Subject: Machine to measure 300 mm wafer pods

Hello,

Our fab customers lose production when a warped or worn wafer pod (FOUP) jams a load port. We want a stand-alone dimensional measurement machine that takes one empty pod, opens it, measures it, closes it and reports a verdict to the host. It should cover the door opening, the 25 slots, the lid's seal and wafer retainer, the coupling grooves, the top flange and the right-hand handle. We need ±0.2 mm and 25 pods an hour.

Pods arrive by hand or from an overhead hoist and weigh up to 8 kg. The interfaces are standard:
- Coupling: three pins, 12 mm across and 13 mm high, at (±115, 80) and (0, -120) mm from the wafer axis. Their datum is 900 ±10 mm above the floor.
- Front: the pod's face is 166 mm from that axis. The lid is 365 x 307 mm, centred 166.5 mm above the datum, with quarter-turn latches 258 mm apart.
- Top flange: 142 mm square, its underside 335 to 344 mm above the datum.

No pod may drop if power or air fails. Anyone reaching in must be protected to ISO 13855.

The machine stands in a cleanroom at 22 ±1 °C. Where a pod is measured open, filtered air must leave the filters at 0.3 to 0.5 m/s. We have one 230 V, 16 A outlet and dry air at 5 to 7 bar. Closed up, it must fit 2.4 m wide, 2.4 m deep and 2.9 m high. The floor takes 1,000 kg, and the machine is rolled into place.

We expect to sell 20 a year and need a build cost below €90,000. A sheet-metal and machining shop will build it, with two fitters and no budget for moulds or casting tools.

Please send us your proposal.

## Design

**What the brief fixes**

At 25 pods an hour, each pod has 144 s. The forces must be there at 5 bar, the lowest supply pressure. The hard load cases are a lid that sticks, a sudden stop with an 8 kg pod in the air, and a hand entering the loading bay.

**Design decisions**

1. **Cameras do the measuring.** A touch probe needs about 150 touches for three points on each side of 25 slots. Even at 1 s each, that is 150 s, more than the whole cycle. I use 13 cameras: six for the slots, one for the opening, two for the lid, two for the base, one above the flange and one at the side.

2. **Two stations, because a docked pod hides its base.** A load port must carry the pod on a plate with pins, and that plate covers the grooves. Turning the pod over would take it off its datum. So the port handles opening, slots and lid, and a second nest has a window under the pod. Three rooms result: an open bay, a slot chamber behind it, and a cell at the right, with its nest 700 mm from the port.

3. **The pod travels by its top flange.** A shuttle that stays underneath would block the base cameras again, and one that draws back needs free lanes between the nest's supports and cameras. A six-axis robot could do it, but the path is only one straight line and a lift, so the cost limit speaks against it. Two catalogue linear modules do the work.
   - The traverse turns a 10 mm lead screw at 3,000 rpm, which gives 500 mm/s.
   - The lift rises 125 mm. It can also sink 20 mm: 9 for pod height, 3 to set down, 3 for sag and build, and 5 spare.
   - The pod hangs 321 mm in front of the beam. The pod alone thus puts 8 kg x 9.81 x 0.321 m = 25 N m on the beam, through both modules, so each has two rails and four blocks.

4. **The jaws hold by shape, and a yoke takes the shocks.** Springs close the jaws and air opens them, so a lost supply leaves them shut under the flange.
   - A stop from 500 mm/s in 32 ms is 15.6 m/s², or 125 N with 8 kg. A 16 mm cylinder at 5 bar gives only 100 N, and its spring must be weaker still, so the pod could push a jaw open.
   - A fixed aluminium yoke therefore stands 1.5 mm beside the flange, while the pads' rims leave 2.5 mm. The flange meets the yoke first.
   - The pads reach 6 mm under the flange, so at least 4.5 mm stays supported. They are PEEK, milled from plate.

5. **A hook stops a sticking lid from tipping the pod.** The lid cylinder pulls 85 N, 154 mm above the pin crowns, and the front pins are 80 mm ahead of the hook. That needs 85 x 154 / 80 = 164 N, less about 30 N of shell weight. The hook pulls 180 N. It rests sunk in the dock plate, so only the pins guide the pod in.

6. **One cylinder turns both latch keys.** A link bar drives two slotted levers, so the keys cannot get out of step. If one key jams at the end of its stroke, it can receive 157 N x 26 mm x 2 = 8.2 N m. In the 5 mm stem this is 333 MPa of shear. Common 303 stainless would yield, so the keys are aged 17-4PH, good for about 420 MPa. At 7 bar the stem would see 466 MPa, so the regulator must be set to 5 bar and locked.

7. **The slots are read from the coupling.** Two heads of three cameras rise 270 mm past the 240 mm slot stack and look across at 28°. Lowered, each head sees a pin of the empty dock, which gives its datum. Two stays tie the port plate to the optics plate, to keep this loop's resonance above the fans' speed.

8. **Only the second station stands on granite.** One slab under both stations and the slot optics would be about 1.5 x 1.2 x 0.15 m. That is 780 kg and leaves 220 kg for the rest. Since each station measures from its own pins, a slab of 900 x 460 x 80 mm is enough, about 96 kg on four isolators. Nest and mast pass through the cell deck without touching it. At the port aluminium will do: the 620 mm from the docked pod's axis to the slot optics grow only 0.014 mm per degree.

9. **A welded base carries a bolted frame.** The base is 40 x 40 x 3 mm steel tube on eight levelling casters. Above it stand slotted 40 mm aluminium profiles. A fully welded frame would need a tapped seat for every panel, hinge and bracket, while the slots take a nut anywhere.

10. **The bay stays open in front and above.** A powered door would slow loading and obstruct the hoist. A light curtain guards the front. With 54 ms to stand still, ISO 13855 asks for 2,000 mm/s x 0.054 s = 108 mm. The pod runs 150 mm behind the beams.

11. **Servos only where position or long travel matters.** Six servos drive traverse, lift, lid lift and three scans. Dock, hook, keys, lid retract and jaws only move between stops, so cheaper air drives suffice. Servos (900 W), 24 V supply (480 W) and fan units (260 W) total 1,640 W of output. With losses I allow 2,000 W, or 9 A, within one 16 A outlet.

**Making 20 a year without moulds**

- **Base:** saw or mitre the tubes, weld, then powder coat. The cross tubes and the slab stand's tubes, which the welds close, get a 4 mm vent.
- **Frame:** saw the profiles, make their holes in a jig, anodise.
- **Panels and doors:** laser-cut 1.5 mm steel and bend it; the back covers stay flat. Corners are notched past the bends. Welded pads and earth studs go on before coating, and the studs stay bare.
- **Port, dock, nest and gripper plates:** mill from ground aluminium plate. The three pin seats of each nest are reamed in one set-up, because their spacing is the datum.
- **Nest pins:** turn 440C stainless, harden, grind and press in.
- **Slab:** saw, grind, bore and lap the granite. Threaded inserts are glued in. Four side holes take lifting pins, since two fitters cannot carry it.
- **Bought:** linear modules, actuators, servos, cylinders, cameras, fan filter units, controls, monitor arm, hinges, locks and casters.

**Assembly**

1. Weld and coat the base, fit the casters, then build the frame.
2. Fit the bulkhead, electrical plate, air units and lid opener.
3. Fit the bay door, port plate, dock and slot optics.
4. Bring in the slab from the right and set it down; fit cell deck, nest and mast.
5. Fit the beam, traverse, lift and gripper, prepared on the bench.
6. Fit the roof, fan units and console.
7. Lay cables and hoses while the rear is open.
8. Close the remaining panels and back covers; hang the framed doors last, and connect the cabinet door's earth.
9. Teach positions and calibrate with a master pod.

**Check against the brief**

The model doesn't yet have two changes called for below: it still has the light curtain 150 mm in front of the pod's path, without the forward move and the closed gaps, and its base cameras have no lenses chosen for the raised pod.

- **Features to measure: missed in part.** Each has a camera, but under a seated pod the base cameras see only the inner ends of the coupling grooves. So the pod halts at full lift, 125 mm above the nest, and they take the grooves there. A groove's outer corner is then 80 mm to the side of its camera and 236 mm above the lens. At the nest's top, 108 mm above the lens, the line of sight is 80 x 108 / 236 = 37 mm out, and the window leaves 45 mm. The lenses' field and focus and the accuracy on a hanging pod still have to be worked out, and the halt costs some cycle time.
- **Space: met.** About 2.15 m wide, 2.14 m deep and 2.56 m high, with doors shut and console parked, against 2.4, 2.4 and 2.9 m.
- **Mass: met on estimate,** about 800 kg of the floor's 1,000 kg. Weigh the first machine. Eight casters, each rated for 280 kg, let it roll.
- **Pod interfaces and 900 mm datum: met** in the nominal sizes: pins 12 mm across and 13 mm high at the brief's places, latch keys 258 mm apart, and a lift that takes flanges at 335 to 344 mm. Levelling must keep the datum within its ±10 mm. The overhead hoist's signal link (SEMI E84) is still to be added.
- **Verdict to the host: not shown.** The inlet panel has a network socket; the protocol must be agreed with the buyer and the software written.
- **25 pods an hour: to be tested.** The main travels take about 17 s at rated speed; imaging and the change of pods must fit in the rest of the 144 s.
- **±0.2 mm: to be tested** with a master pod.
- **No dropped pod: to be tested.** The jaws stay shut by spring; the lift's brake must be proven with 8 kg.
- **ISO 13855: missed if the drives' ramp fails, otherwise to be tested.** The distance suits the calculated stop. It relies on the drives' controlled ramp: the brake alone may need over 100 ms for a sinking lift, and 150 mm would then be too little. The brake follows only after the ramp's 54 ms, so the distance is then at least 2,000 mm/s x 0.154 s = 308 mm. Before release the light curtain must move forward by at least 160 mm, and by more if the measured stop on the brake alone asks for it. The gaps this opens around the curtain must be closed, and loading by hand then means a longer reach, to be tried with an 8 kg pod. Reach over the open bay's 2.1 m front rail must be assessed too. The door switches hold with only 30 N and don't lock, so the distance from each interlocked door to the moving parts has to be worked out as well.
- **Filtered air: to be tested.** At rated flow the mean speed is within the limits: 980 m³/h through 1.148 x 0.528 m is 0.45 m/s, and the smaller unit gives 0.46 m/s. Faster spots may pass 0.5 m/s, so each filter's face must be measured, and the flow around the pod needs a smoke test.
- **Mains: met.** About 2,000 W of the outlet's 3,680 W.
- **Air at 5 to 7 bar: to be tested.** The cylinder forces are worked out at a full 5 bar. At the lowest supply, the regulator and hoses take some of that, and the latch keys have the least in hand.
- **Build cost: not costed.** Catalogue modules, air drives, bent sheet and the small slab serve it, and no piece that the shop makes needs a mould or casting tool. Prices of the bought units and the shop's hours must be summed against the €90,000 before release.

Known trade-offs and open points:
- On the cylinder's weaker stroke each key gets 66 N x 26 mm = 1.7 N m at mid-travel, before friction. Old, stiff latches need a trial; if they don't turn fully both ways, the cylinder must be larger and the keys' stems stronger.
- The pod's left side and back are not gauged.
- The open shell crosses the bay under the cleanroom's own air, not the machine's filters. The buyer must be asked whether that is clean enough.
- Panel flanges must spring across a 0.5 mm gap at each side when screwed up.

design.py (build123d, millimetres) builds the pieces and their assembly, and ends with product, the parts list, where each made piece names the folder of its shop programs. Part 1 of 9:

FILE: design.py
"""FOUP dimensional measurement machine: load port bay, slot chamber and gauge cell."""

import functools
import math
import re
from collections import Counter, defaultdict, namedtuple

from build123d import *


X, Y, Z = Vector(1, 0, 0), Vector(0, 1, 0), Vector(0, 0, 1)
CUT = Mode.SUBTRACT
SIDES = (-1, 1)

# Frame. The origin lies on the floor under the cell's left front corner.
BAR = 40  # profile and base tube
HALF = BAR / 2
WIDTH, DEPTH, TOP = 1320, 1700, 2100
BAY_X, BAY_Y = -820, 200  # the bay's left front corner
WALL_Y = 920  # front of the cross wall
CASTER_H, FOOT_T = 90, 10
BASE_Z = CASTER_H + FOOT_T
SILL_Z = BASE_Z + BAR
DECK_Z = 880
LEFT, MIDDLE, RIGHT = BAY_X + HALF, HALF, WIDTH - HALF  # post centres
FRONT, BAY, WALL, BACK = HALF, BAY_Y + HALF, WALL_Y + HALF, DEPTH - HALF
LOW, WAIST, HIGH = SILL_Z + HALF, DECK_Z - HALF, TOP - HALF  # rail centres
MULLION_X = 790
BACK_MULLION_X = 290  # the cabinet door uncovers all devices and both drives
PORT_RAIL_Z = 1390
BEAM_RAIL_Z = (1540, 1832)
BEAM_STRUT_X = (-60, 355)
STUD_OFFSET = 300  # port studs, each side of the port
BAY_TUBE_Y = 420
ROOF_RAIL_Y = (BAY, 760, 1510)
OPTICS_RAIL_Y = (1120, 1580)
PLATE_RAIL_Y = 1300
SLOT_W, SLOT_LIP, SLOT_DEEP, SLOT_ROOM, CORE_D = 8.2, 4.5, 12.2, 20, 6.8
TUBE_WALL, TUBE_R, VENT_D = 3, 4, 4
CASTER_INSET, CASTER_HOLES = 52, 58
ANCHOR_HOLES = (68, 60)  # two M8 in each foot plate take the site's earthquake brackets
CORE_SCREW = 15.5  # how far a screw or connector reaches into a rail's core

# Panels and doors
SHEET, ROOF_T = 1.5, 2
PANEL_DEEP, PANEL_GAP, DOOR_DEEP, DOOR_GAP = 30, 0.5, 20, 2
FLANGE_GRIP = SHEET + PANEL_GAP
WINDOW_W, WINDOW_H, WINDOW_R, WINDOW_X, PANE_T = 236, 860, 45, 8.5, 5  # x: from the leaf's middle toward its hinges
SIDE_DOOR = (540, 880)  # its opening, in the middle of the cell's side panel
JAMB_L, JAMB_T, SWITCH_BRACKET_T = 1160, 4, 5
PANE_LAP, PANE_SEAT, BACKER_T = 10, 18, 8
PANE_BLOCK_L, PANE_BLOCK_Y, PANE_PLAY = 60, 150, 0.3
BOLT_D, BOLT_INSET, BOLT_STROKE, BOLT_CASE, BOLT_PAD_T = 7.9, 95, 14, (-75, -10), 6  # shoot bolts of the left door
HINGE_W, HINGE_H, HINGE_T, HINGE_HOLES = 65, 66, 6, (43, 40)
PULL, PULL_CUT = (62, 124), (50, 112)
BAY_LATCH, BAY_LATCH_AT, BAY_LATCH_SCREWS = (47, 91), (-102, 500), 106
BAY_SPINDLE, BAY_KEYHOLE = Vector(2, -18, 0), Vector(2, -4, 0)  # from the latch's middle
KEEPER, KEEPER_T, KEEPER_GAP, CAM_T = (65, 30, 40), 3, 1, 3  # its reach, foot and height; gap to the door's flange
BAY_DOOR_Y, BAY_DOOR_Z, PIVOT_INSET = 245, (170, 836), 15
CATCH_AT, CATCH_FACE, CATCH_GAP = (30, 37), 32, 0.5  # the middle of its face, from the side rail's slot; gap to the door's magnet
BAY_GUARD_Y, BAY_GUARD_Z, BAY_GUARD_LIP = (269, 328, 398), 169.5, 15  # its front, the start of its side flanges, and its back
LOCK_D, LOCK_FLATS, LOCK_INSET = 19, 16, 39
BUTTON_X, BUTTON_Z, BUTTON_PITCH, BUTTON_HOLE = 890, 1640, 62, 22.3
BUTTON_STROKE = 4
VENT_CUT = 124
CURTAIN_H, CURTAIN_T, CURTAIN_HOLES = 1160, 24, 900  # its beams end 10 from deck and top rail
UPSTAND_H, UPSTAND_Y = 80, 270  # at the left of the bay's deck
DECK_TAB_Y = 860  # behind it a tab is screwed to the side rail

# Roof
CELL_FFU, CELL_FFU_AT = (1200, 580), (672, 490)
SLOT_FFU, SLOT_FFU_AT = (580, 580), (-392, 1240)
FFU_RIM, FFU_PLINTH, FFU_H = 20, 22, 220
FFU_GASKET, FFU_GAP = 5, 3.5  # the foam as cut, and as squeezed
PREFILTER, PREFILTER_H = 430, 32
FAN_D, FAN_Z = 310, 140
TOWER_COLLAR = (15.6, 5)  # it lines the roof's hole
TOWER_AT, TOWER_D, TOWER_FOOT_H, TOWER_POLE_H, TOWER_LAMP_H = (1230, 68), 49, 68, 82, 58

# Console
MONITOR, MONITOR_AT = (498, 38, 280), Vector(1050, -142, 1236)  # the middle of its back
SWIVEL_AT, ELBOW_AT = Vector(1276, -52, 910), Vector(1210, -108, 910)
ARM_LINK, ARM_ANGLE, ARM_PIVOT, ARM_PIVOTS = 230, 47, Vector(28, 0, 77), 62  # the parallelogram; its upper pivot from the elbow, and the lower from that
GAS_SPRING_D, GAS_ROD_D, GAS_ROD_OUT, GAS_EYE_DROP, GAS_LUG_X = 20, 8, 45, 27, 185
HANGER_W, HANGER_T, TRAY_T, VESA = 125, 6, 2, 100
TRAY, TRAY_AT = (486, 200, 19), Vector(1029, -303, 915)

# Pod and load port, to the 300 mm carrier and port standards
PORT_X, POD_Y, DATUM_Z = -390, 584, 900  # the undocked wafer axis, at the pins' feet
COUPLING_PINS = [(-115, 80), (115, 80), (0, -120)]
DOCK_STROKE, LID_FACE = 70, 166
PORT_Y = POD_Y + DOCK_STROKE + LID_FACE
LID, LID_T, LID_Z = (365, 307), 20, 166.5
KEY_X, KEY_STEM, KEY_HEAD = 129, 5, (13, 4)
LID_PINS = [(70, 105), (-70, -105)]  # from the lid's middle
FLANGE, FLANGE_Z, FLANGE_HOLE = 142, (341, 347), 35
POD_BASE_Z = 3
COVER_W, COVER_H = 178, 530  # upright covers beside the port

PORT_W, PORT_T, PORT_FACE = 416, 12, PORT_Y + 1
PORT_Z = (LOW + HALF, PORT_RAIL_Z - HALF)
NEST_T, PIN_SEAT = 12, 8
NEST_EYES, SENSOR, SENSOR_SCREW, SENSOR_EYE = [(-88, 88), (88, 88), (0, 70), (-30, -115)], (23, 8, 7), 13, 5
GAUGE_EYES = [(-88, 88), (88, 88), (20, 88), (-30, -125)]
DOCK_GROOVES, GAUGE_GROOVES = [(-48, 24), (-22, 26), (-32, 26), (-62, -50)], [(-48, 88), (44, 88), (-20, 88), (-66, -97)]  # where each lead comes out
DOCK_RAIL_X, DOCK_BLOCK_Y, DOCK_CYLINDER_X = 90, -20, 45
SHELF_W, SHELF_T = 240, 20
READER_AT = (-78, 382)
HOOK_HEAD, HOOK_Z, HOOK_STEM, HOOK_BORE, HOOK_WELL = (26, 10.5), (-6, -2), 10, 6, 28  # the hook rests sunk in the dock plate
HOOK_FOOT, HOOK_PIN_Z, HOOK_LIFT, POD_LEDGE = 0.5 - NEST_T, -8, 15, 7
HOOK_CASE, HOOK_CASE_H, HOOK_CASE_HOLES, HOOK_PISTON, HOOK_PISTON_Z = 40, 44, 28, 25, (-31, -23)

# Guides, motors and cylinders at their catalogue sizes
RAIL_W, RAIL_H, RAIL_PITCH = 15, 12.5, 60
BLOCK_H, BLOCK_W, BLOCK_HOLES = 24, 34, 26
RAIL_SEAT = 1  # each rail lies so deep in a milled seat, against its datum flank
GUIDE_H = BLOCK_H - RAIL_SEAT
Servo = namedtuple("Servo", "flange plate pilot circle shaft reach length screw")
LARGE_SERVO, SMALL_SERVO = Servo(60, 7.5, 50, 70, 14, 30, 135, 5), Servo(40, 5, 30, 46, 8, 25, 115, 4)
CYLINDER_BODY, CYLINDER_NOSE, ROD_TIP, CYLINDER_AXIS, LUG_T = 56, 17, 38, 12, 12
Bore = namedtuple("Bore", "d rod cap nose flats nut_t axis holes pull push")  # axis: over its host; newtons at 5 bar
SMALL_BORE, LATCH_BORE = Bore(16, 6, 20, 16, 22, 3.2, CYLINDER_AXIS, 30, 85, 100), Bore(20, 8, 24, 20, 24, 4, 14, 34, 132, 157)
ACTUATOR_W, ACTUATOR_H, ACTUATOR_AXIS, ACTUATOR_FLOOR, ACTUATOR_HEAD, ACTUATOR_LEAD = 60, 35, 20, 8, 60, 5
CARRIAGE_L, CARRIAGE_END, CARRIAGE_HOLES = 78, 45, (30, 23)
CAMERA, CAMERA_L = 29, 42
SHELF_Z = DATUM_Z - NEST_T - GUIDE_H

# Traverse and lift, two catalogue linear modules: x runs from the drive end along the travel, z up from the base
STROKE, LEAD = {"Traverse": 700, "Lift": 125}, {"Traverse": 10, "Lift": 5}
OVERTRAVEL, SET_DOWN = 5, 3  # past each place that is taught; the lift sinks so far to take the pads off the flange
POD_SPREAD, NEST_SINK = 9, 3  # pods are 335 to 344 high; sag of the gauge's mounts and build tolerance
TRAVEL = {"Traverse": (-OVERTRAVEL, STROKE["Traverse"] + OVERTRAVEL), "Lift": (-SET_DOWN - POD_SPREAD - NEST_SINK - OVERTRAVEL, STROKE["Lift"] + OVERTRAVEL)}
STAGE_W, STAGE_H, STAGE_FLOOR, STAGE_WALL, STAGE_SIDE, STRIP_Z, STRIP_W = 116, 70, 10, 4, 54, 64, 92
TABLE_L, TABLE_TOP, WING_Y, WING_W, BUMPER_L, END_T = 150, 62, 53, 12, 16, 30
STAGE_RAIL_Y, STAGE_BLOCK_X, SCREW_Z = 36, 55, 42
SUPPORT_X, MOTOR_X, SCREW_END, PULLEY_CENTRES = -20, -100, -61, 105
PULLEY_D, PULLEY_TEETH, PULLEY_X = 27.9, 30, -47
SCREW_D, JOURNAL_D, THRUST_D, THRUST_X, LEDGE = 16, 10, 28, (-18, -4), 2
BELT_COVER_Y, BELT_COVER_H = (-51, 135), 34
BELT_SET, MOTOR_SHELF_T, NUT_PLATE = (-4, 1), 6, (42, 5)  # the lift motor slides so far to take on and tension its belt
SPAN = {name: high - low + TABLE_L + 2 * BUMPER_L for name, (low, high) in TRAVEL.items()}
TABLE_X = {name: high + BUMPER_L + TABLE_L / 2 for name, (low, high) in TRAVEL.items()}
TRAVERSE_Z, LIFT_Z = 1668, 1638  # the tables' middles
BEAM_X, BEAM_Z, BEAM_T = (-450, 500), (1517, 1850), 15
BEAM_FACE = WALL_Y - BEAM_T
BASE_SCREW_X, BASE_HOLE = (60, 370, 680), 7  # coarse clearance holes for M6
BASE_DOWEL_X, DOWEL_SLOT = BASE_SCREW_X[1:], (10, 9)  # the second dowel stands in a slot of this length and depth
CROSS = (160, 65, 132)
CROSS_RELIEF = 2  # a channel in its back passes over the motor guard
GUARD_TONGUE_X, GUARD_TONGUE_W = 70, 88  # the guard laps the cover so far; its width passes between the table's wings
LIFT_Y = BEAM_FACE - STAGE_H - CROSS[1]
CHAIN_R, CHAIN_LINK, CHAIN_RUNS = 55, (47, 19, 61), (423, 113)  # runs: fixed, moving
CHAIN_LINKS, CHAIN_GAP, CHAIN_BAR, CHAIN_PIN, CHAIN_ANCHOR = 14, 11, 2, 6, 22.5  # gap: between two links' cross bars; anchor: from the fixed end to the first pin
CHAIN_END_W, CHAIN_END_PINS = 56.8, 60  # the moving end's steel bracket, over its cheeks and over its pins
CHAIN_SIDE = CHAIN_R + CHAIN_LINK[1] / 2
CHAIN_AT = Vector(73, BEAM_FACE - CHAIN_SIDE, 1761)
LIFT_CHAIN_R, LIFT_CHAIN_LINK, LIFT_CHAIN_RUNS, LIFT_CHAIN_AT = 30, (20, 16, 66), (90, 40), Vector(-295, LIFT_Y - 38, 1573)
CHAIN_WALL, CHAIN_BRACKET_T = 4, 4

# Gripper, from the pod's axis
BRACKET_W, BRACKET_T, BRACKET_FRONT, BRACKET_Z, GUSSET_T = 182, 12, -84, (1367, 1700), 10
BRACKET_BACK, BRACKET_LIP = LIFT_Y - STAGE_H - POD_Y, 3
GUSSET_HOLES, GUSSET_HOLE_Z, GUSSET_HOLE_PITCH = ((2, 2), (55, 4)), 1420, 55  # each column's y and count
HOOD_H, HOOD_BACK, HOOD_SCREWS, UNION_AT = 82, 72, (33, 1318), (55, 1345)
JAW_X, JAW_Z, JAW_L, JAW_LIP, JAW_STROKE, PAD_T = (50, 90), (1229, 1270), 160, 65, 10, 4
JAW_BLOCK_X, JAW_CYLINDER_Z, WEB_W, WEB_H, COMPACT_L = 38, 1310, 30, 74, 32
YOKE_L, YOKE_T, YOKE_CHEEK, YOKE_DROP, YOKE_SCREW_Y = 60, 5, 6, 4.5, 20  # drop: how far its cheeks reach down beside the flange
YOKE_ROOM = 2  # over the flange when the pod is set down
YOKE_PLAY, PAD_PLAY = 1.5, 2.5  # round the flange, which thus bears on the yoke and never pushes a jaw open

# Lid opener
PORT_DOOR, PORT_DOOR_T = (370, 312), 12
KEY_SHAFT, KEY_SEAT, KEY_BEARING_W, LID_PIN_SEAT = 8, 21.98, 7, 6
LATCH_STROKE, RETRACT_STROKE, LID_STROKE = 52, 50, 400
KEY_TORQUE = 1700  # N mm at each key of a 300 mm port door
LEVER_Z, LATCH_CYLINDER_AT = (14, 22), (-5, 21)  # from the middle of the door's back
LID_TRAVEL = (-OVERTRAVEL, LID_STROKE + OVERTRAVEL)
LID_LIFT_AT, LID_LIFT_STROKE, LIFT_PLATE_T = Vector(-270, WALL, 840), LID_STROKE + 2 * OVERTRAVEL, 10
LID_BEAM_Z, RETRACT_BLOCK_Y, RETRACT_CYLINDER_X, TONGUE_X = (812, 832), 900, 45, 115
DOOR_ARM_Y = PORT_FACE + PORT_T + 3

# Optics
SCAN_STROKE, SCAN_Z, SCAN_AT, SCAN_ANGLE = 270, 960, (170, 1270), 28  # each head looks across at the docked pod's far shelves
SCAN_TRAVEL = (-OVERTRAVEL, SCAN_STROKE + OVERTRAVEL)  # at 0 the slot cameras take their datum from the crown of the empty dock's far coupling pin
SCAN_SPAN, SCAN_TOP = SCAN_STROKE + 2 * OVERTRAVEL, SCAN_TRAVEL[1] + CARRIAGE_END
STAY_W, STAY_H, STAY_LAP = 16, 40, 50  # two stays tie the port plate, at the dock's shelf, to the optics plate
STAY_X, STAY_SCREW_Y = (PORT_W - STAY_W) / 2, [OPTICS_RAIL_Y[0] - STAY_LAP + 10 * side for side in SIDES]
OPTICS_W, OPTICS_T, COLUMN_T, COLUMN_H, COLUMN_SHOULDER = 520, 12, 25, 390, (116, 280)
HEAD_T, HEAD_STEP, HEAD_TOP, HEAD_DROP, HEAD_CAMERA_X, HEAD_PITCH = 4, (42, 34), 70, 55.5, 80, 40
HEAD_TOE = 2  # the outer cameras turn inward, so that the three meet the shelves' front, middle and back
WIDE_CAMERA_Y, WIDE_STAND_T, LID_CAMERA_Z = 1520, 12, (666, 760)
LIGHT_BAR, LIGHT_SQUARE, BRACKET_SHEET = (300, 24, 20), (424, 350), 3
LAMP_L, LAMP_HOLES, LAMP_EAR = 100, 90, 3.2
LAMP_LIP, HEAD_LIP_X, LID_LAMP_X, BASE_LAMP_Y = 36, 108, 110, 36

# Gauge cell
STAND_X, STAND_Y, STAND_TOP = (170, 930), (400, 780), 555
SLAB, MOUNT_H, INSERT = (900, 460, 80), 30, (16, 22)
MOUNT_SEAT, MOUNT_SINK, SLING_D, SLING_DEEP, SLING_X, SLING_Z = (52, 5), 25, 25, 100, 180, -40
SLAB_AT = Vector(sum(STAND_X) / 2, sum(STAND_Y) / 2, STAND_TOP + MOUNT_H - MOUNT_SEAT[1] + SLAB[2])
NEST_AT, MAST_AT = Vector(PORT_X + STROKE["Traverse"], POD_Y, SLAB_AT.Z), Vector(900, POD_Y, SLAB_AT.Z)
PILLARS, BASE_CAMERAS = [(-115, 45), (115, 45), (0, -148)], (55, -20)
NEST_WINDOW = [(-30, -108), (30, -108), (100, -45), (100, 72), (-100, 72), (-100, -45)]
MAST, MAST_H, MAST_FOOT, MAST_FOOT_T, MAST_PAD_T, BOOM_L, BOOM_PLATE_T = 60, 1380, 120, 12, 12, 535, 10
MAST_R, MAST_PAD_W = 5, 45
BOOM_Z, BOOM_LAMP = MAST_H - MAST / 2 - 5, BOOM_L - 70
SIDE_SCAN_Z = 1025

# Electrics
ELECTRIC_PLATE, ELECTRIC_PLATE_X = (1080, 730, 6), 720  # on it, x runs to the right as seen through the cabinet door, and y up
ROW_START, DIN_L, DIN_Y, DRIVE_X = -520, 730, (110, -185), (280, 380)
DUCT, DUCT_Y, DUCT_SLOT, DUCT_PITCH, DUCT_WALL = (960, 40, 60), (-50, -315), 12, 20, 2
AIR_Z, REGULATOR_Y, VALVES_Y, VALVES = 730, 820, 580, (260, 90)
BOARD = (120, 72, 1.6)

# Ways of the wiring
GROMMET, ROOF_GROMMET, MONITOR_GLAND = (30, 38), (5.8, 16), (9.6, 25)  # bore and hole
VISION_PASS, MOTOR_PASS = Vector(BAR, 1480, 915), Vector(BAR, 1360, 915)  # through the upper partition
VALVE_PASS, FLOOR_PASS = Vector(0, 680, 440), Vector(0, 860, 230)  # through the service panel
CHAIN_PASS, CELL_PASS = Vector(715, WALL + HALF, 1730), Vector(80, WALL + HALF, 1980)  # through the backdrop
BULKHEAD_PASS = {name: Vector(70, WALL_Y, z) for name, z in (("lid cameras", 230), ("gripper", 400), ("valves", 460), ("gauge cameras", 755), ("side scan", 810))}
ROOF_PASS, MONITOR_PASS = Vector(142, 1000, TOP), Vector(1215, 0, 1320)
ROOF_MOUNTS = [(CELL_PASS.X, ROOF_RAIL_Y[1]), (MIDDLE, 490), *[(x, BAY) for x in (280, 530, 780, 1080)]]
PANEL_MOUNTS = [(850, 1900), (850, 1770), (850, 1430), (1070, MONITOR_PASS.Z)]
MOUNT_HEAD, RING_T, EARTH_STUD = (18, 9), 0.8, (6.5, 0.8, 12)  # the stud's flange, its height, and the length
PLATE_EARTH, BASE_EARTH, FRAME_EARTH = (500, -260), Vector(100, BACK - HALF, 131), Vector(155, BACK - HALF, LOW)
DOOR_EARTH, DOOR_EARTH_TIES, DOOR_EARTH_LANE = (400, -200, -SHEET), (280, 170), 1600
PARTITION_EARTH, EARTH_WASHER, LUG_WASHER, SPRING_WASHER = (320, -305, 0), (20, 2), (10, 1), (11, 1.2)
EDGE_TIE, LINK_X, VISION_LANE, SLOT_LANE, TRANSFER_LANE = 525, 475, 245, 280, 310  # on the electric plate
INLET_RISER, MAINS_RISER, CONTROL_RISER, LID_CAMERA_RISER, TRANSFER_RISER = 1585, 1540, 1420, 1130, 1060  # y on the partitions
PARTITION_TIES, DECK_TIES, DECK_LANES = (1230, 1000), (200, 480, 800), (802, 838)
MAST_LANES, SCAN_LANE, HEAD_TIE, COLUMN_TIES = (884, 900, 916), 44, 60, (265, 110)
BEND, SLACK, TIE_SPAN = 35, 1.01, 150  # radius at the corners of a free run, its spare length, and the longest loose bundle

# Screws. Those on the axes, fan units and hinges, and the cylinders' noses, are set with medium thread-locker.
PITCH = {3: 0.5, 4: 0.7, 5: 0.8, 6: 1, 8: 1.25}
CLEAR = {3: 3.4, 4: 4.5, 5: 5.5, 6: 6.6, 8: 9}
COUNTERBORE = {3: 6.5, 4: 8, 5: 10, 6: 11, 8: 15}
CAP_HEAD = {3: 5.5, 4: 7, 5: 8.5, 6: 10, 8: 13}
BUTTON_HEAD = {3: 5.7, 4: 7.6, 5: 9.5, 6: 10.5, 8: 14}
SOCKET = {3: 2, 4: 2.5, 5: 3, 6: 4, 8: 5}
CAP_SOCKET = {3: 2.5, 4: 3, 5: 4, 6: 5, 8: 6}
LENGTHS = (5, 6, 8, 10, 12, 14, 16, 18, 20, 22, 25, 30, 35, 40, 45, 50, 55, 60)
STANDARD = {"Cap": "ISO4762", "Button": "ISO7380", "Flat": "ISO10642"}
SLOT = "hammer nut"
DOWEL_D, CROSS_PIN_D, LEAD_IN = 6, 3, 0.5
TIGHT, TURNED_TIGHT, BEARING_TIGHT, SLIP = 0.02, 0.03, 0.01, 0.02  # interference of ground pins, turned pins and journals; play of a hub
TIE_D, TIE_PITCH = 4.5, 12  # a cable tie goes through two holes

# Materials and finishes
PROFILE = "aluminium 6063-T6", "#e2e2e2 anodised"
WHITE_SHEET = "steel DC01", "#e6e6e6 paint"
WHITE_STEEL = "mild steel S235", "#e6e6e6 paint"
ZINC_STEEL = "mild steel S235", "zinc steel"
CLEAR_ALU = "aluminium 6061-T6", "aluminium"
BLACK_ALU = "aluminium 6061-T6", "black anodised"
ALU_SHEET = "aluminium 5052-H32", "aluminium"
BLACK_ALU_SHEET = "aluminium 5052-H32", "black anodised"
BLACK_SHEET = "steel DC01", "#383838 paint"
BLACK_STEEL = "mild steel S235", "#383838 paint"


# ---------------------------------------------------------------- Parts list, screw holes and order

PIECES, PLACE, BODIES, JOINS = {}, {}, defaultdict(list, frame=[]), []
JOINTS, DRIVES, STOPS, COUPLES, LOOPS, HARNESSES = [], [], [], [], [], []
HOLES = defaultdict(list)  # each piece's screw holes in its own coordinates, entered where the screws are placed
SOCKETS = defaultdict(dict)  # each bought unit's plugs, terminals, leads and ports, in its own coordinates
SEATS = defaultdict(list)  # each piece's rail seats: place and length
COUNT = Counter()
BENCH = {}  # the steps in which each frame member is fitted; its hammer nuts go in there
ScrewHole = namedtuple("ScrewHole", "kind at out d deep")  # kind: clear, counterbore, countersink, tap or ream
Socket = namedtuple("Socket", "by at out ways pitch row", defaults=(1, 0, None))
Plug = namedtuple("Plug", "proud wide high deep")  # how far it stands out, and its socket's mouth, which is round if it has no height
PLUGS = {
    "ferrule": Plug(5, 4, 4, 7), "pluggable 3.81": Plug(10, 4, 8, 6), "pluggable 5.08": Plug(10, 5.2, 10, 8), "Micro-Fit": Plug(8, 10, 7, 6),
    "RJ45": Plug(22, 12, 7, 13), "HDMI": Plug(30, 14, 5, 9), "M8": Plug(30, 8, 0, 7), "M12 power": Plug(46, 12, 0, 9), "M12": Plug(40, 12, 0, 9), "barrel": Plug(24, 5.6, 0, 10),
}


def made(name, material, finish, **more):
    def enter(function):
        PIECES[name] = {"folder": function.__name__.removeprefix("make_"), "material": material, "finish": finish, **more}
        return function
    return enter


def bought(name, sold_as, material, finish, grams, **more):
    def enter(function):
        PIECES[name] = {"bought": sold_as, "material": material, "finish": finish, "grams": grams, **more}
        return function
    return enter


def thread(male, d, pitch, start, end):
    """A thread on the z axis."""
    return {"male": male, "d": d, "pitch": pitch, "from": [0, 0, start], "to": [0, 0, end]}


def tapped(hole):
    """The thread of a screw hole."""
    return {"male": False, "d": hole.d, "pitch": PITCH[hole.d], "from": list(hole.at), "to": numbers(Vector(hole.at) - Vector(hole.out) * hole.deep)}


def at(origin=(0, 0, 0), z=Z, x=None):
    """A place, by its origin and the ways in which its z and x point."""
    return Plane(origin, x_dir=x or (Y if abs(z.X) > 0.9 else X - z * z.X), z_dir=z).location


def carried(place, point):
    return (place * Pos(point)).position


def turned(place, way):
    return carried(place, way) - place.position


def numbers(vector):
    return [round(v, 5) + 0 for v in vector]


def piece_of(copy):
    return copy.rpartition("-")[0]


def grid(xs, ys, zs):
    xs, ys, zs = (v if isinstance(v, (tuple, list)) else [v] for v in (xs, ys, zs))
    return [Vector(x, y, z) for x in xs for y in ys for z in zs]


def both(size, middle=0):
    return middle - size, middle + size


def row(count, pitch, middle=0):
    return [middle + (k - (count - 1) / 2) * pitch for k in range(count)]


def copies(piece, shape):
    return [place * shape for copy, place in PLACE.items() if piece_of(copy) == piece]


class Module:
    """Pieces that are fitted one after another, in one frame of reference and on one body."""

    def __init__(self, frame=Location(), body="frame", steps=None):
        self.frame, self.body, self.steps = frame, body, [] if steps is None else steps

    def on(self, body=None, place=Location()):
        return Module(self.frame * place, body or self.body, self.steps)

    def aside(self, body=None, place=Location()):
        return Module(self.frame * place, body or self.body)

    def by(self, copy):
        """The same module, in a copy's own coordinates."""
        return Module(PLACE[copy], self.body, self.steps)

    def point(self, point):
        return numbers(carried(self.frame, Vector(point)))

    def way(self, way):
        return numbers(turned(self.frame, way))

    def copy(self, piece, place=(0, 0, 0)):
        COUNT[piece] += 1
        name = f"{piece}-{COUNT[piece]}"
        PLACE[name] = self.frame * (place if isinstance(place, Location) else Pos(Vector(place)))
        BODIES[self.body].append(name)
        return name

    def step(self, names, *moves):
        """The moves lead from the place outward."""
        if len(moves) == 1:
            self.steps.append({"put": names, "from": self.way(moves[0].normalized()), "travel": round(moves[0].length)})
        else:
            self.steps.append({"put": names, "path": [self.way(m) for m in moves]} if moves else {"put": names})

    def put(self, piece, place, *moves):
        names = [self.copy(piece, p) for p in (place if isinstance(place, list) else [place])]
        self.step(names, *moves)
        return names if isinstance(place, list) else names[0]

    def unit(self, place, parts, *moves):
        """The parts of one bought unit, each with its body."""
        names = [self.on(body).copy(piece, place) for piece, body in parts.items()]
        self.step(names, *moves)
        return names

    def fit(self, name, group, *moves):
        self.steps.append({"group": name, "steps": group.steps})
        self.step(["@" + name], *moves)

    def hole(self, copy, kind, point, out, d, deep):
        own = PLACE[copy].inverse() * self.frame
        hole = ScrewHole(kind, tuple(round(v, 3) + 0 for v in carried(own, point)), tuple(numbers(turned(own, out))), d, round(deep, 2))
        if hole not in HOLES[piece_of(copy)]:
            HOLES[piece_of(copy)].append(hole)

    def screws(self, head, d, points, out, through, into, grip, sink=0, reach=None, then=Vector(), onward=Vector(), deep=None, clear=None):
        """Screws from points on an outer face, through grip of clear holes, into a tapped copy or a hammer nut.
        reach: the longest thread that it takes; then, onward: their further way out; deep: of a thread that is tapped right through; clear: a wider hole."""
        through = through if isinstance(through, list) else [through]
        length = max(v for v in LENGTHS if v <= grip - sink + (reach or (SLOT_DEEP - 0.6 if into == SLOT else 2.2 * d)))
        piece, points = f"{head} screw M{d}x{length}", [Vector(p) for p in points]
        PIECES[piece] = {"bought": f"{STANDARD[head]} M{d}x{length}"}
        for point in points:
            for copy in through:
                self.hole(copy, "clear", point, out, clear or CLEAR[d], grip)
            if sink:
                self.hole(through[0], "counterbore", point, out, COUNTERBORE[d], sink)
            if head == "Flat":
                self.hole(through[0], "countersink", point, out, round(2.24 * d, 2), 0.62 * d)
            if into == SLOT:
                hammer_nut(carried(self.frame, point - out * grip), turned(self.frame, out), d)
            else:
                self.hole(into, "tap", point - out * grip, out, d, deep or math.ceil(length + sink - grip + 1.5 * PITCH[d]))
        return self.put(piece, [at(p - out * sink, out) for p in points], out * (length + sink + 1), *(move for move in (then, onward) if move.length))

    def joint(self, name, kind, origin, axis, span=None, **more):
        """A joint on this module's body; the body that it moves takes its name."""
        JOINTS.append({"name": name, "type": kind, "on": self.body, "moves": name, "at": self.point(origin), "axis": self.way(axis), **({"range": list(span)} if span else {}), **more})


def join(kind, first, *others):
    JOINS.extend([first, other, kind] for other in others)


def drive(joint, by, rated, peak, speed, brake=False):
    DRIVES.append({"joint": joint, "by": by, "rated": rated, "peak": peak, "speed": speed, "brake": brake})


def stops(joint, values, *between):
    STOPS.extend({"joint": joint, "at": value, "between": list(between)} for value in values)


def only_after(name, pose):
    next(joint for joint in JOINTS if joint["name"] == name)["after"] = pose


# ---------------------------------------------------------------- Features that many pieces share


def block(x, y, z, mode=Mode.ADD):
    """A box; each size is a width about zero, or (from, to)."""
    spans = [sorted(v) if isinstance(v, tuple) else both(v / 2) for v in (x, y, z)]
    with Locations(tuple(a for a, b in spans)):
        Box(*(b - a for a, b in spans), align=Align.MIN, mode=mode)


def disc(d, span, axis=Z, through=((0, 0, 0),), mode=Mode.ADD):
    """A cylinder over span along the axis, through each of the points."""
    with Locations(*[at(Vector(p) + axis * (sum(span) / 2), axis) for p in through]):
        Cylinder(d / 2, abs(span[1] - span[0]), mode=mode)


def pad(size, radius, span, centres=((0, 0),), mode=Mode.ADD):
    """Round-cornered rectangles, extruded over span along z."""
    with BuildSketch(Plane.XY.offset(span[0]), mode=Mode.PRIVATE) as outline:
        with Locations(*centres):
            RectangleRounded(*size, radius)
    extrude(outline.sketch, amount=span[1] - span[0], dir=Z, mode=mode)


def prism(corners, span, axis=Z, radius=0, mode=Mode.ADD):
    """A polygon extruded over span; its corners are (y, z) along X, (x, z) along Y and (x, y) along Z."""
    plane = Plane.YZ if axis == X else Plane.XZ if axis == Y else Plane.XY
    with BuildSketch(plane.offset(span[0] * plane.z_dir.dot(axis)), mode=Mode.PRIVATE) as outline:
        Polygon(*corners, align=None)
        if radius:
            fillet(outline.vertices(), radius)
    extrude(outline.sketch, amount=span[1] - span[0], dir=axis, mode=mode)


def folded(corners, thick, span, axis):
    """A strip of sheet whose middle runs through the corners, bent to an inside radius of one thickness, and 1 more from 3 thick."""
    plane = Plane.YZ if axis == X else Plane.XZ if axis == Y else Plane.XY
    with BuildSketch(plane.offset(span[0] * plane.z_dir.dot(axis)), mode=Mode.PRIVATE) as section:
        with BuildLine():
            FilletPolyline(*corners, radius=1.5 * thick + (thick >= 3))
        trace(line_width=thick)
    extrude(section.sketch, amount=span[1] - span[0], dir=axis)


def pan(wide, high, deep, thick=SHEET):
    """A sheet with its outer face on z = 0 and four flanges folded down; the corners are notched past the bends."""
    for size, other, axis in ((wide, high, Y), (high, wide, X)):
        edge = (size - thick) / 2
        folded([(-edge, -deep), (-edge, -thick / 2), (edge, -thick / 2), (edge, -deep)], thick, both(other / 2 - 2 * thick - 0.5), axis)


def seat(d, mouths, out, deep):
    """Fitting bores with a lead-in, from points of a face."""
    top = (Align.CENTER, Align.CENTER, Align.MAX)
    with Locations(*[at(Vector(p), out) for p in mouths]):
        Cylinder(d / 2, deep, align=top, mode=CUT)
        Cone(d / 2 - LEAD_IN, d / 2 + LEAD_IN, 2 * LEAD_IN, align=top, mode=CUT)


def plug_of(socket):
    return next((plug for family, plug in PLUGS.items() if socket.by.startswith(family)), Plug(0, 0, 0, 0))


def sockets(piece):
    """The mouths of a unit's sockets and terminals."""
    top = (Align.CENTER, Align.CENTER, Align.MAX)
    mouths = defaultdict(list)
    for socket in SOCKETS[piece].values():
        plug, place = plug_of(socket), at(socket.at, socket.out, socket.row)
        if socket.by == "ferrule":
            mouths[plug] += [place * Pos(x, 0) for x in row(socket.ways, socket.pitch)]
        elif plug.deep:
            mouths[plug._replace(wide=plug.wide * socket.ways)].append(place)
    for plug, places in mouths.items():
        with Locations(*places):
            if plug.high:
                Box(plug.wide, plug.high, plug.deep, align=top, mode=CUT)
            else:
                Cylinder(plug.wide / 2, plug.deep, align=top, mode=CUT)
                Cylinder(plug.wide / 2 - 1.8, plug.deep, align=top)


def stud(d, length):
    """A threaded stud below z = 0, with a relief of two pitches at its shoulder."""
    disc(d - 1.5 * PITCH[d], (-length, 0))
    disc(d, (0.75 * PITCH[d] - length, -2 * PITCH[d]))
    with Locations((0, 0, -length)):
        Cone(d / 2 - 0.75 * PITCH[d], d / 2, 0.75 * PITCH[d], align=(Align.CENTER, Align.CENTER, Align.MIN))


def stud_thread(d, length):
    return thread(True, d, PITCH[d], -length, -2 * PITCH[d])


def rail_seats(piece):
    """The rail bears on the flank at -y; the other flank is 0.5 clear."""
    for place, length in SEATS[piece]:
        with BuildSketch(Plane(place), mode=Mode.PRIVATE) as outline:
            with Locations((0, 0.25)):
                RectangleRounded(length + 12, RAIL_W + 0.5, 4.5)
        extrude(outline.sketch, amount=RAIL_SEAT, dir=turned(place, Z), mode=CUT)


def barbs(across):
    """Two barbs that snap behind a sheet whose face lies on z = 0."""
    for end in SIDES:
        edge = end * across / 2
        prism([(edge, -SHEET), (edge + end * 0.8, -SHEET), (edge, -8)], both(10), X)


def finger_guard(hub, rim, span):
    """Ring slots between four spokes, too narrow for a finger"""
    slot, bar = 8, 3
    with BuildSketch(Plane.XY.offset(span[0]), mode=Mode.PRIVATE) as slots:
        for radius in range(int(rim / 2), hub // 2 + slot, -slot - bar):
            Circle(radius)
            Circle(radius - slot, mode=CUT)
        for size in ((rim + bar, 2 * bar), (2 * bar, rim + bar)):
            Rectangle(*size, mode=CUT)
    extrude(slots.sketch, amount=span[1] - span[0], dir=Z, mode=CUT)


def screw_holes(piece):
    """The piece's clear, counterbored, countersunk, reamed and tapped holes; made threads have a core hole two pitches deeper."""
    series = defaultdict(list)
    for hole in HOLES[piece]:
        series[hole.kind, hole.d, hole.deep].append(at(hole.at, Vector(hole.out).normalized()))
    top = (Align.CENTER, Align.CENTER, Align.MAX)
    for (kind, d, deep), places in series.items():
        with Locations(*places):
            if kind == "countersink":
                Cone(d / 2 - deep, d / 2, deep, align=top, mode=CUT)
            else:
                Cylinder(d / 2, deep, align=top, mode=CUT)
            if kind == "tap" and "folder" in PIECES[piece]:
                Cylinder(round(d - PITCH[d] + 0.01, 1) / 2, deep + 2 * PITCH[d], align=top, mode=CUT)


# ---------------------------------------------------------------- Standard parts


def hexagon(flats, span, mode=Mode.ADD):
    with BuildSketch(Plane.XY.offset(span[0]), mode=Mode.PRIVATE) as outline:
        RegularPolygon(flats / 2, 6, major_radius=False)
    extrude(outline.sketch, amount=span[1] - span[0], mode=mode)


def make_cap_screw(d, length):
    with BuildPart() as screw:
        disc(CAP_HEAD[d], (0, d))
        chamfer(screw.edges().sort_by(Axis.Z)[-1], d / 10)
        disc(d, (-length, 0))
        hexagon(CAP_SOCKET[d], (0.45 * d, d), CUT)
    return screw.part


def make_button_screw(d, length):
    rim, high = BUTTON_HEAD[d] / 2, 0.55 * d
    with BuildPart() as screw:
        with BuildSketch(Plane.XZ):
            with BuildLine():
                Polyline((0.42 * d, high), (0, high), (0, -length), (d / 2, -length), (d / 2, 0), (rim, 0), (rim, 0.08 * d))
                RadiusArc((0.42 * d, high), (rim, 0.08 * d), 1.2 * d)
            make_face()
        revolve(axis=Axis.Z)
        hexagon(SOCKET[d], (0.2 * d, high), CUT)
    return screw.part


def make_flat_screw(d, length):
    with BuildPart() as screw:
        Cone(d / 2, 1.12 * d, 0.62 * d, align=(Align.CENTER, Align.CENTER, Align.MAX))
        disc(d, (-length, 0))
        hexagon(SOCKET[d], (-0.4 * d, 0), CUT)
    return screw.part


def make_hammer_nut(d):
    """Its wings lie behind the slot's lips, on z = 0, and its square boss between them"""
    wide, thick, boss = 7.8, 4.5, 2.2
    with BuildPart() as nut:
        prism([(-8, 0), (-8, -2), (-6, -thick), (6, -thick), (8, -2), (8, 0)], both(wide / 2), X)
        block(wide, wide, (0, boss))
        for x in both(wide / 2 - 0.2):  # legs of the catch spring, 6 long when free
            block(both(0.2, x), 6, (SLOT_LIP - SLOT_DEEP, -thick))
        disc(d, (-thick, boss), mode=CUT)
    return nut.part


def dowel(d, length):
    with BuildPart() as pin:
        disc(d, (0, length))
    return pin.part


def panel_nut(d, flats, thick):
    """A nut behind a sheet whose face lies on z = 0."""
    with BuildPart() as nut:
        hexagon(flats, (-SHEET - thick, -SHEET))
        disc(d, (-SHEET - thick, 0), mode=CUT)
    return nut.part


# ---------------------------------------------------------------- Base

TUBE_LENGTH = {  # along the middle
    "Front tube": RIGHT - MIDDLE, "Back tube": RIGHT - LEFT, "Side tube": BACK - FRONT, "Middle tube": BACK - HALF - FRONT, "Bay side tube": BACK - BAY_Y - TUBE_WALL,
    "Bay tube": MIDDLE - LEFT - BAR, "Cross tube": WIDTH - 2 * BAR, "Stand leg": STAND_TOP - FOOT_T - SILL_Z,
    "Stand long brace": STAND_X[1] - STAND_X[0] - BAR, "Stand short brace": STAND_Y[1] - STAND_Y[0] - BAR,
}
MITRES = {"Front tube": (45, -45), "Back tube": (-45, 45), "Side tube": (-45, 45), "Middle tube": (45, 0), "Bay side tube": (0, -45)}  # at start and end


def tube(piece, vented=False):
    with BuildPart() as bar:
        with BuildSketch(Plane.XY.offset(-BAR)):
            RectangleRounded(BAR, BAR, TUBE_R)
            RectangleRounded(BAR - 2 * TUBE_WALL, BAR - 2 * TUBE_WALL, TUBE_R - TUBE_WALL, mode=CUT)
        extrude(amount=TUBE_LENGTH[piece] + 2 * BAR)
        for z, angle, keep in zip((0, TUBE_LENGTH[piece]), MITRES.get(piece, (0, 0)), (Keep.TOP, Keep.BOTTOM)):
            split(bisect_by=Plane.XY.offset(z).rotated((0, -angle, 0)), keep=keep)
        if vented:  # where the welds close its hollow
            disc(VENT_D, (-HALF, 0), Y, [(0, 0, TUBE_LENGTH[piece] / 2)], CUT)
        screw_holes(piece)
    return bar.part


@made("Front tube", *WHITE_STEEL)
def make_front_tube():
    return tube("Front tube")


@made("Back tube", *WHITE_STEEL)
def make_back_tube():
    return tube("Back tube")


@made("Side tube", *WHITE_STEEL)
def make_side_tube():
    return tube("Side tube")


@made("Middle tube", *WHITE_STEEL)
def make_middle_tube():
    return tube("Middle tube")


@made("Bay side tube", *WHITE_STEEL)
def make_bay_side_tube():
    return tube("Bay side tube")


@made("Bay tube", *WHITE_STEEL)
def make_bay_tube():
    return tube("Bay tube")


@made("Cross tube", *WHITE_STEEL)
def make_cross_tube():
    return tube("Cross tube", vented=True)


@made("Stand leg", *WHITE_STEEL)
def make_stand_leg():
    return tube("Stand leg", vented=True)


@made("Stand long brace", *WHITE_STEEL)
def make_stand_long_brace():
    return tube("Stand long brace", vented=True)


@made("Stand short brace", *WHITE_STEEL)
def make_stand_short_brace():
    return tube("Stand short brace", vented=True)


@made("Tube cap", *WHITE_STEEL)
def make_tube_cap():
    with BuildPart() as cap:
        pad((BAR, BAR), 4, (-TUBE_WALL, 0))
    return cap.part


@made("Foot plate", *WHITE_STEEL)
def make_foot_plate():
    length, width = 138, 100
    with BuildPart() as plate:
        pad((length, width), 5, (0, FOOT_T), [((length - width) / 2, 0)])
        screw_holes("Foot plate")
    return plate.part


def floor_sheet(piece, wide, deep):
    """Welded between the base tubes; clean air leaves through its slots"""
    with BuildPart() as sheet:
        with BuildSketch():
            Rectangle(wide, deep)
            with GridLocations(wide / 3, 30, 3, 4):
                SlotOverall(200, 8, mode=CUT)
        extrude(amount=SHEET)
        screw_holes(piece)
    return sheet.part


@made("Cabinet floor", *WHITE_SHEET)
def make_cabinet_floor():
    return floor_sheet("Cabinet floor", RIGHT - MIDDLE - BAR, BACK - WALL - BAR)


@made("Wall floor", *WHITE_SHEET)
def make_wall_floor():
    return floor_sheet("Wall floor", RIGHT - MIDDLE - BAR, WALL - STAND_Y[1] - BAR)


@made("Cell floor", *WHITE_SHEET)
def make_cell_floor():
    return floor_sheet("Cell floor", RIGHT - MIDDLE - BAR, STAND_Y[0] - FRONT - BAR)


@made("Bay floor", *WHITE_SHEET)
def make_bay_floor():
    return floor_sheet("Bay floor", MIDDLE - LEFT - BAR, BACK - BAY_TUBE_Y - BAR)


CASTER = "levelling caster, wheel 50, plate 73 x 73, 280 kg"
CASTER_AXLE, CASTER_JACK = (0, 17.5, 26), (0, -21, 0)
CASTER_PLATE_T, KING_PIN, KING_PIN_Z = 5, 20, 70


@bought("Caster plate", CASTER, "steel", "#dcdcdc paint", 220)
def make_caster_plate():
    with BuildPart() as plate:
        pad((73, 73), 6, (CASTER_H - CASTER_PLATE_T, CASTER_H))
        disc(KING_PIN - 0.1, (KING_PIN_Z + 1, CASTER_H))
        screw_holes("Caster plate")
    return plate.part


@bought("Caster housing", CASTER, "aluminium", "#dcdcdc paint", 550)
def make_caster_housing():
    with BuildPart() as housing:
        with BuildSketch(Plane.XZ):
            with BuildLine():
                Polyline((36, 66), (30, 66), (30, 72), (35, 72), (35, 79), (28, 79), (28, 85), (0, 85), (0, 8), (34, 8))
                ThreePointArc((34, 8), (45, 38), (36, 66))
            make_face()
        revolve(axis=Axis.Z)
        disc(KING_PIN, (KING_PIN_Z, CASTER_H), mode=CUT)
        disc(53, both(14), X, [CASTER_AXLE], CUT)
        disc(28, (0, 39), through=[CASTER_JACK], mode=CUT)
        disc(44, (0, 12), through=[CASTER_JACK], mode=CUT)
        for side in SIDES:  # windows to the thumb wheel
            block((side * 16, side * 50), (-50, 2), (38, 62), CUT)
        block(32, (-36, -9), (38, 62), CUT)
        disc(8, both(14), X, [CASTER_AXLE])
    return housing.part


@bought("Caster foot", CASTER, "steel and PA6", "black plastic", 230)
def make_caster_foot():
    with BuildPart() as foot:
        disc(80, (39, 61), through=[(0, -2, 0)])  # thumb wheel
        block(80, (-35, -10), (39, 61), Mode.INTERSECT)
        disc(28, (9, 39), through=[CASTER_JACK])
        disc(41, (0, 9), through=[CASTER_JACK])
        disc(50, both(13), X, [CASTER_AXLE])
        disc(8, both(13), X, [CASTER_AXLE], CUT)
    return foot.part


# ---------------------------------------------------------------- Frame

PROFILE_LENGTH = {
    "Post": TOP - SILL_Z, "Wall post": TOP - SILL_Z,
    "Door rail": RIGHT - MIDDLE - BAR, "Back rail": RIGHT - MIDDLE - BAR, "Cell rail": RIGHT - MIDDLE - BAR, "Beam rail": RIGHT - MIDDLE - BAR,
    "Bay rail": MIDDLE - LEFT - BAR, "Port rail": MIDDLE - LEFT - BAR,
    "Cell side rail": WALL - FRONT - BAR, "Bay side rail": WALL - BAY - BAR, "Rear side rail": BACK - WALL - BAR, "Return rail": BAY - FRONT - BAR,
    "Upper mullion": HIGH - WAIST - BAR, "Lower mullion": WAIST - LOW - BAR, "Port stud": PORT_RAIL_Z - LOW - BAR,
    "Strut": BEAM_RAIL_Z[1] - BEAM_RAIL_Z[0] - BAR, "Camera post": SHELF_Z - SHELF_T - SILL_Z,
}


@functools.cache
def profile_section():
    lip, floor = HALF - SLOT_LIP, HALF - SLOT_DEEP
    flank = [(floor, 5.3), (lip - 3, SLOT_ROOM / 2), (lip, SLOT_ROOM / 2), (lip, SLOT_W / 2), (HALF, SLOT_W / 2)]
    with BuildSketch(mode=Mode.PRIVATE) as section:
        RectangleRounded(BAR, BAR, 2)
        Circle(CORE_D / 2, mode=CUT)
        with PolarLocations(0, 4):
            Polygon(*[(u, -v) for u, v in flank], *flank[::-1], align=None, mode=CUT)
        with GridLocations(30, 30, 2, 2):
            Circle(3, mode=CUT)
    return section.sketch


def profile(piece):
    section = profile_section()
    with BuildPart() as bar:
        extrude(section, amount=PROFILE_LENGTH[piece])
        screw_holes(piece)
    return bar.part


@made("Post", *PROFILE)
def make_post():
    return profile("Post")


@made("Wall post", *PROFILE)
def make_wall_post():
    return profile("Wall post")


@made("Door rail", *PROFILE)
def make_door_rail():
    return profile("Door rail")


@made("Cell rail", *PROFILE)
def make_cell_rail():
    return profile("Cell rail")


@made("Bay rail", *PROFILE)
def make_bay_rail():
    return profile("Bay rail")


@made("Port rail", *PROFILE)
def make_port_rail():
    return profile("Port rail")


@made("Cell side rail", *PROFILE)
def make_cell_side_rail():
    return profile("Cell side rail")


@made("Bay side rail", *PROFILE)
def make_bay_side_rail():
    return profile("Bay side rail")


@made("Rear side rail", *PROFILE)
def make_rear_side_rail():
    return profile("Rear side rail")


@made("Return rail", *PROFILE)
def make_return_rail():
    return profile("Return rail")


@made("Upper mullion", *PROFILE)
def make_upper_mullion():
    return profile("Upper mullion")


@made("Lower mullion", *PROFILE)
def make_lower_mullion():
    return profile("Lower mullion")


@made("Port stud", *PROFILE)
def make_port_stud():
    return profile("Port stud")


@made("Strut", *PROFILE)
def make_strut():
    return profile("Strut")


@made("Beam rail", PROFILE[0], "black anodised")
def make_beam_rail():
    return profile("Beam rail")


@made("Back rail", *PROFILE)
def make_back_rail():
    return profile("Back rail")


CONNECTOR_END = {"Rear side rail": 0, "Beam rail": 0, "Return rail": 1, "Bay rail": 1, "Port rail": 1, "Lower mullion": 1, "Upper mullion": 0}  # 0: at the rail's start

@bought("Rail connector", "power-lock connector for slot 8: cross bar with M8 core screw and set screw", "steel", "zinc steel", 28, threads=[thread(True, 8, PITCH[8], SLOT_LIP, -CORE_SCREW)])
def make_rail_connector():
    """The rail's end lies on z = 0, and the bar behind the post's lips; a ball-end key reaches the set screw along the rail's slot."""
    with BuildPart() as connector:
        disc(8, (-CORE_SCREW, SLOT_LIP))
        pad((38, 12), 2, (SLOT_LIP, SLOT_LIP + 6))
        disc(4, (SLOT_LIP, SLOT_LIP + 4), through=[(13, 0, 0)], mode=CUT)
    return connector.part


# ---------------------------------------------------------------- Panels

Opening = namedtuple("Opening", "place wide high")


def opening(out, line, across, upright):
    """The opening between four profiles, given by their centres; its place lies in the outer face, y up and z out."""
    u, z = sum(across) / 2, sum(upright) / 2
    middle = Vector(line, u, z) if out.X else Vector(u, line, z)
    return Opening(at(middle + out * HALF, out, Z.cross(out)), across[1] - across[0] - BAR, upright[1] - upright[0] - BAR)


UPPER, LOWER = (WAIST, HIGH), (LOW, WAIST)
REAR_WALLS, RETURN_SEAM = [(-X, LEFT), (X, RIGHT)], (LOW + HIGH) / 2
PANELS = {
    "Service panel": [opening(-X, MIDDLE, (BAY, WALL), LOWER)],
    "Upper partition": [opening(X, MIDDLE, (WALL, BACK), UPPER)],
    "Lower partition": [opening(X, MIDDLE, (WALL, BACK), LOWER)],
    "Lower side panel": [opening(out, x, (WALL, BACK), LOWER) for out, x in REAR_WALLS],
    "Upper side panel": [opening(out, x, (WALL, BACK), UPPER) for out, x in REAR_WALLS],
    "Cell side panel": [opening(X, RIGHT, (FRONT, WALL), UPPER)],
    "Button panel": [opening(-Y, FRONT, (MULLION_X, RIGHT), UPPER)],
    "Front panel": [opening(-Y, FRONT, (MULLION_X, RIGHT), LOWER)],
    "Return panel": [opening(-X, MIDDLE, (FRONT, BAY), span) for span in ((LOW, RETURN_SEAM + HALF), (RETURN_SEAM - HALF, HIGH))],
    "Bay upper panel": [opening(-X, LEFT, (BAY, WALL), UPPER)],
    "Bay lower panel": [opening(-X, LEFT, (BAY, WALL), LOWER)],
    "Wall lower panel": [opening(-Y, WALL, (LEFT, MIDDLE), (PORT_RAIL_Z, BEAM_RAIL_Z[0]))],
    "Wall middle panel": [opening(-Y, WALL, (LEFT, BEAM_STRUT_X[0]), BEAM_RAIL_Z)],
    "Wall upper panel": [opening(-Y, WALL, (LEFT, MIDDLE), (BEAM_RAIL_Z[1], HIGH))],
    "Bulkhead": [opening(-Y, WALL, (MIDDLE, RIGHT), LOWER)],  # keeps the cabinet's warm air from the gauge
    "Back lower panel": [opening(Y, BACK, (LEFT, MIDDLE), LOWER)],
    "Inlet panel": [opening(Y, BACK, (MIDDLE, BACK_MULLION_X), LOWER)],
}
BUTTONS = [(BUTTON_X + k * BUTTON_PITCH - (MULLION_X + RIGHT) / 2, BUTTON_Z - sum(UPPER) / 2, 0) for k in range(6)]
ISOLATOR_AT, GLAND_AT, AIR_INLET_AT = (10, 200, 0), (30, -250, 0), (-330, AIR_Z - sum(LOWER) / 2, 0)
FAN_AT, GRILLE_AT = (0, -100), (-250, 200)  # in the inlet panel and the cabinet door
HOST_AT, HOST_CUT, PANEL_EARTH = (-60, 50, 0), (20, 24), (-50, -290, -SHEET)
COVER_PULLS = grid(both(280), 0, 0)


def panel(piece):
    hole = PANELS[piece][0]
    with BuildPart() as sheet:
        pan(hole.wide - 2 * PANEL_GAP, hole.high - 2 * PANEL_GAP, PANEL_DEEP)
        screw_holes(piece)
    return sheet.part


@made("Service panel", *WHITE_SHEET)
def make_service_panel():
    return panel("Service panel")


@made("Upper partition", *WHITE_SHEET)
def make_upper_partition():
    return panel("Upper partition")


@made("Lower partition", *WHITE_SHEET)
def make_lower_partition():
    return panel("Lower partition")


@made("Upper side panel", *WHITE_SHEET)
def make_upper_side_panel():
    return panel("Upper side panel")


@made("Lower side panel", *WHITE_SHEET)
def make_lower_side_panel():
    return panel("Lower side panel")


@made("Front panel", *WHITE_SHEET)
def make_front_panel():
    return panel("Front panel")


@made("Return panel", *WHITE_SHEET)
def make_return_panel():
    return panel("Return panel")


@made("Bay upper panel", *WHITE_SHEET)
def make_bay_upper_panel():
    return panel("Bay upper panel")


@made("Bay lower panel", *WHITE_SHEET)
def make_bay_lower_panel():
    return panel("Bay lower panel")


@made("Wall lower panel", *WHITE_SHEET)
def make_wall_lower_panel():
    return panel("Wall lower panel")


@made("Wall middle panel", *WHITE_SHEET)
def make_wall_middle_panel():
    return panel("Wall middle panel")


@made("Wall upper panel", *WHITE_SHEET)
def make_wall_upper_panel():
    return panel("Wall upper panel")


@made("Bulkhead", *WHITE_SHEET)
def make_bulkhead():
    return panel("Bulkhead")


@made("Back lower panel", *WHITE_SHEET)
def make_back_lower_panel():
    return panel("Back lower panel")


@made("Cell side panel", *WHITE_SHEET)
def make_cell_side_panel():
    with BuildPart() as sheet:
        add(panel("Cell side panel"))
        pad(SIDE_DOOR, 2, (-SHEET, 0), mode=CUT)
    return sheet.part


@made("Button panel", *WHITE_SHEET)
def make_button_panel():
    with BuildPart() as sheet:
        add(panel("Button panel"))
        with Locations(*BUTTONS):
            Hole(BUTTON_HOLE / 2, SHEET)
    return sheet.part


@made("Inlet panel", *WHITE_SHEET)
def make_inlet_panel():
    with BuildPart() as sheet:
        add(panel("Inlet panel"))
        with Locations(ISOLATOR_AT):
            Hole(BUTTON_HOLE / 2, SHEET)
        pad((VENT_CUT + 0.4, VENT_CUT + 0.4), 1, (-SHEET, 0), [FAN_AT], CUT)
        pad((HOST_CUT[0] + 0.4, HOST_CUT[1] + 0.4), 0.5, (-SHEET, 0), [HOST_AT], CUT)
    return sheet.part


@made("Backdrop", "aluminium 5052-H32", "#484848 paint")
def make_backdrop():
    with BuildPart() as sheet:
        pad((RIGHT - MIDDLE - BAR - 2, HIGH - WAIST + 30), 2, (0, SHEET))
        screw_holes("Backdrop")
    return sheet.part


BACK_COVERS = {"Optics cover": (LEFT - 10, MIDDLE + 10), "Back upper panel": (MIDDLE + 12, RIGHT + 10)}  # their edges


def back_cover(piece):
    """Screwed on from outside"""
    left, right = BACK_COVERS[piece]
    with BuildPart() as sheet:
        pad((right - left, HIGH - WAIST + HALF), 5, (-SHEET, 0))
        pad((PULL_CUT[0] + 0.4, PULL_CUT[1] + 0.4), 2, (-SHEET, 0), COVER_PULLS, CUT)
        screw_holes(piece)
    return sheet.part
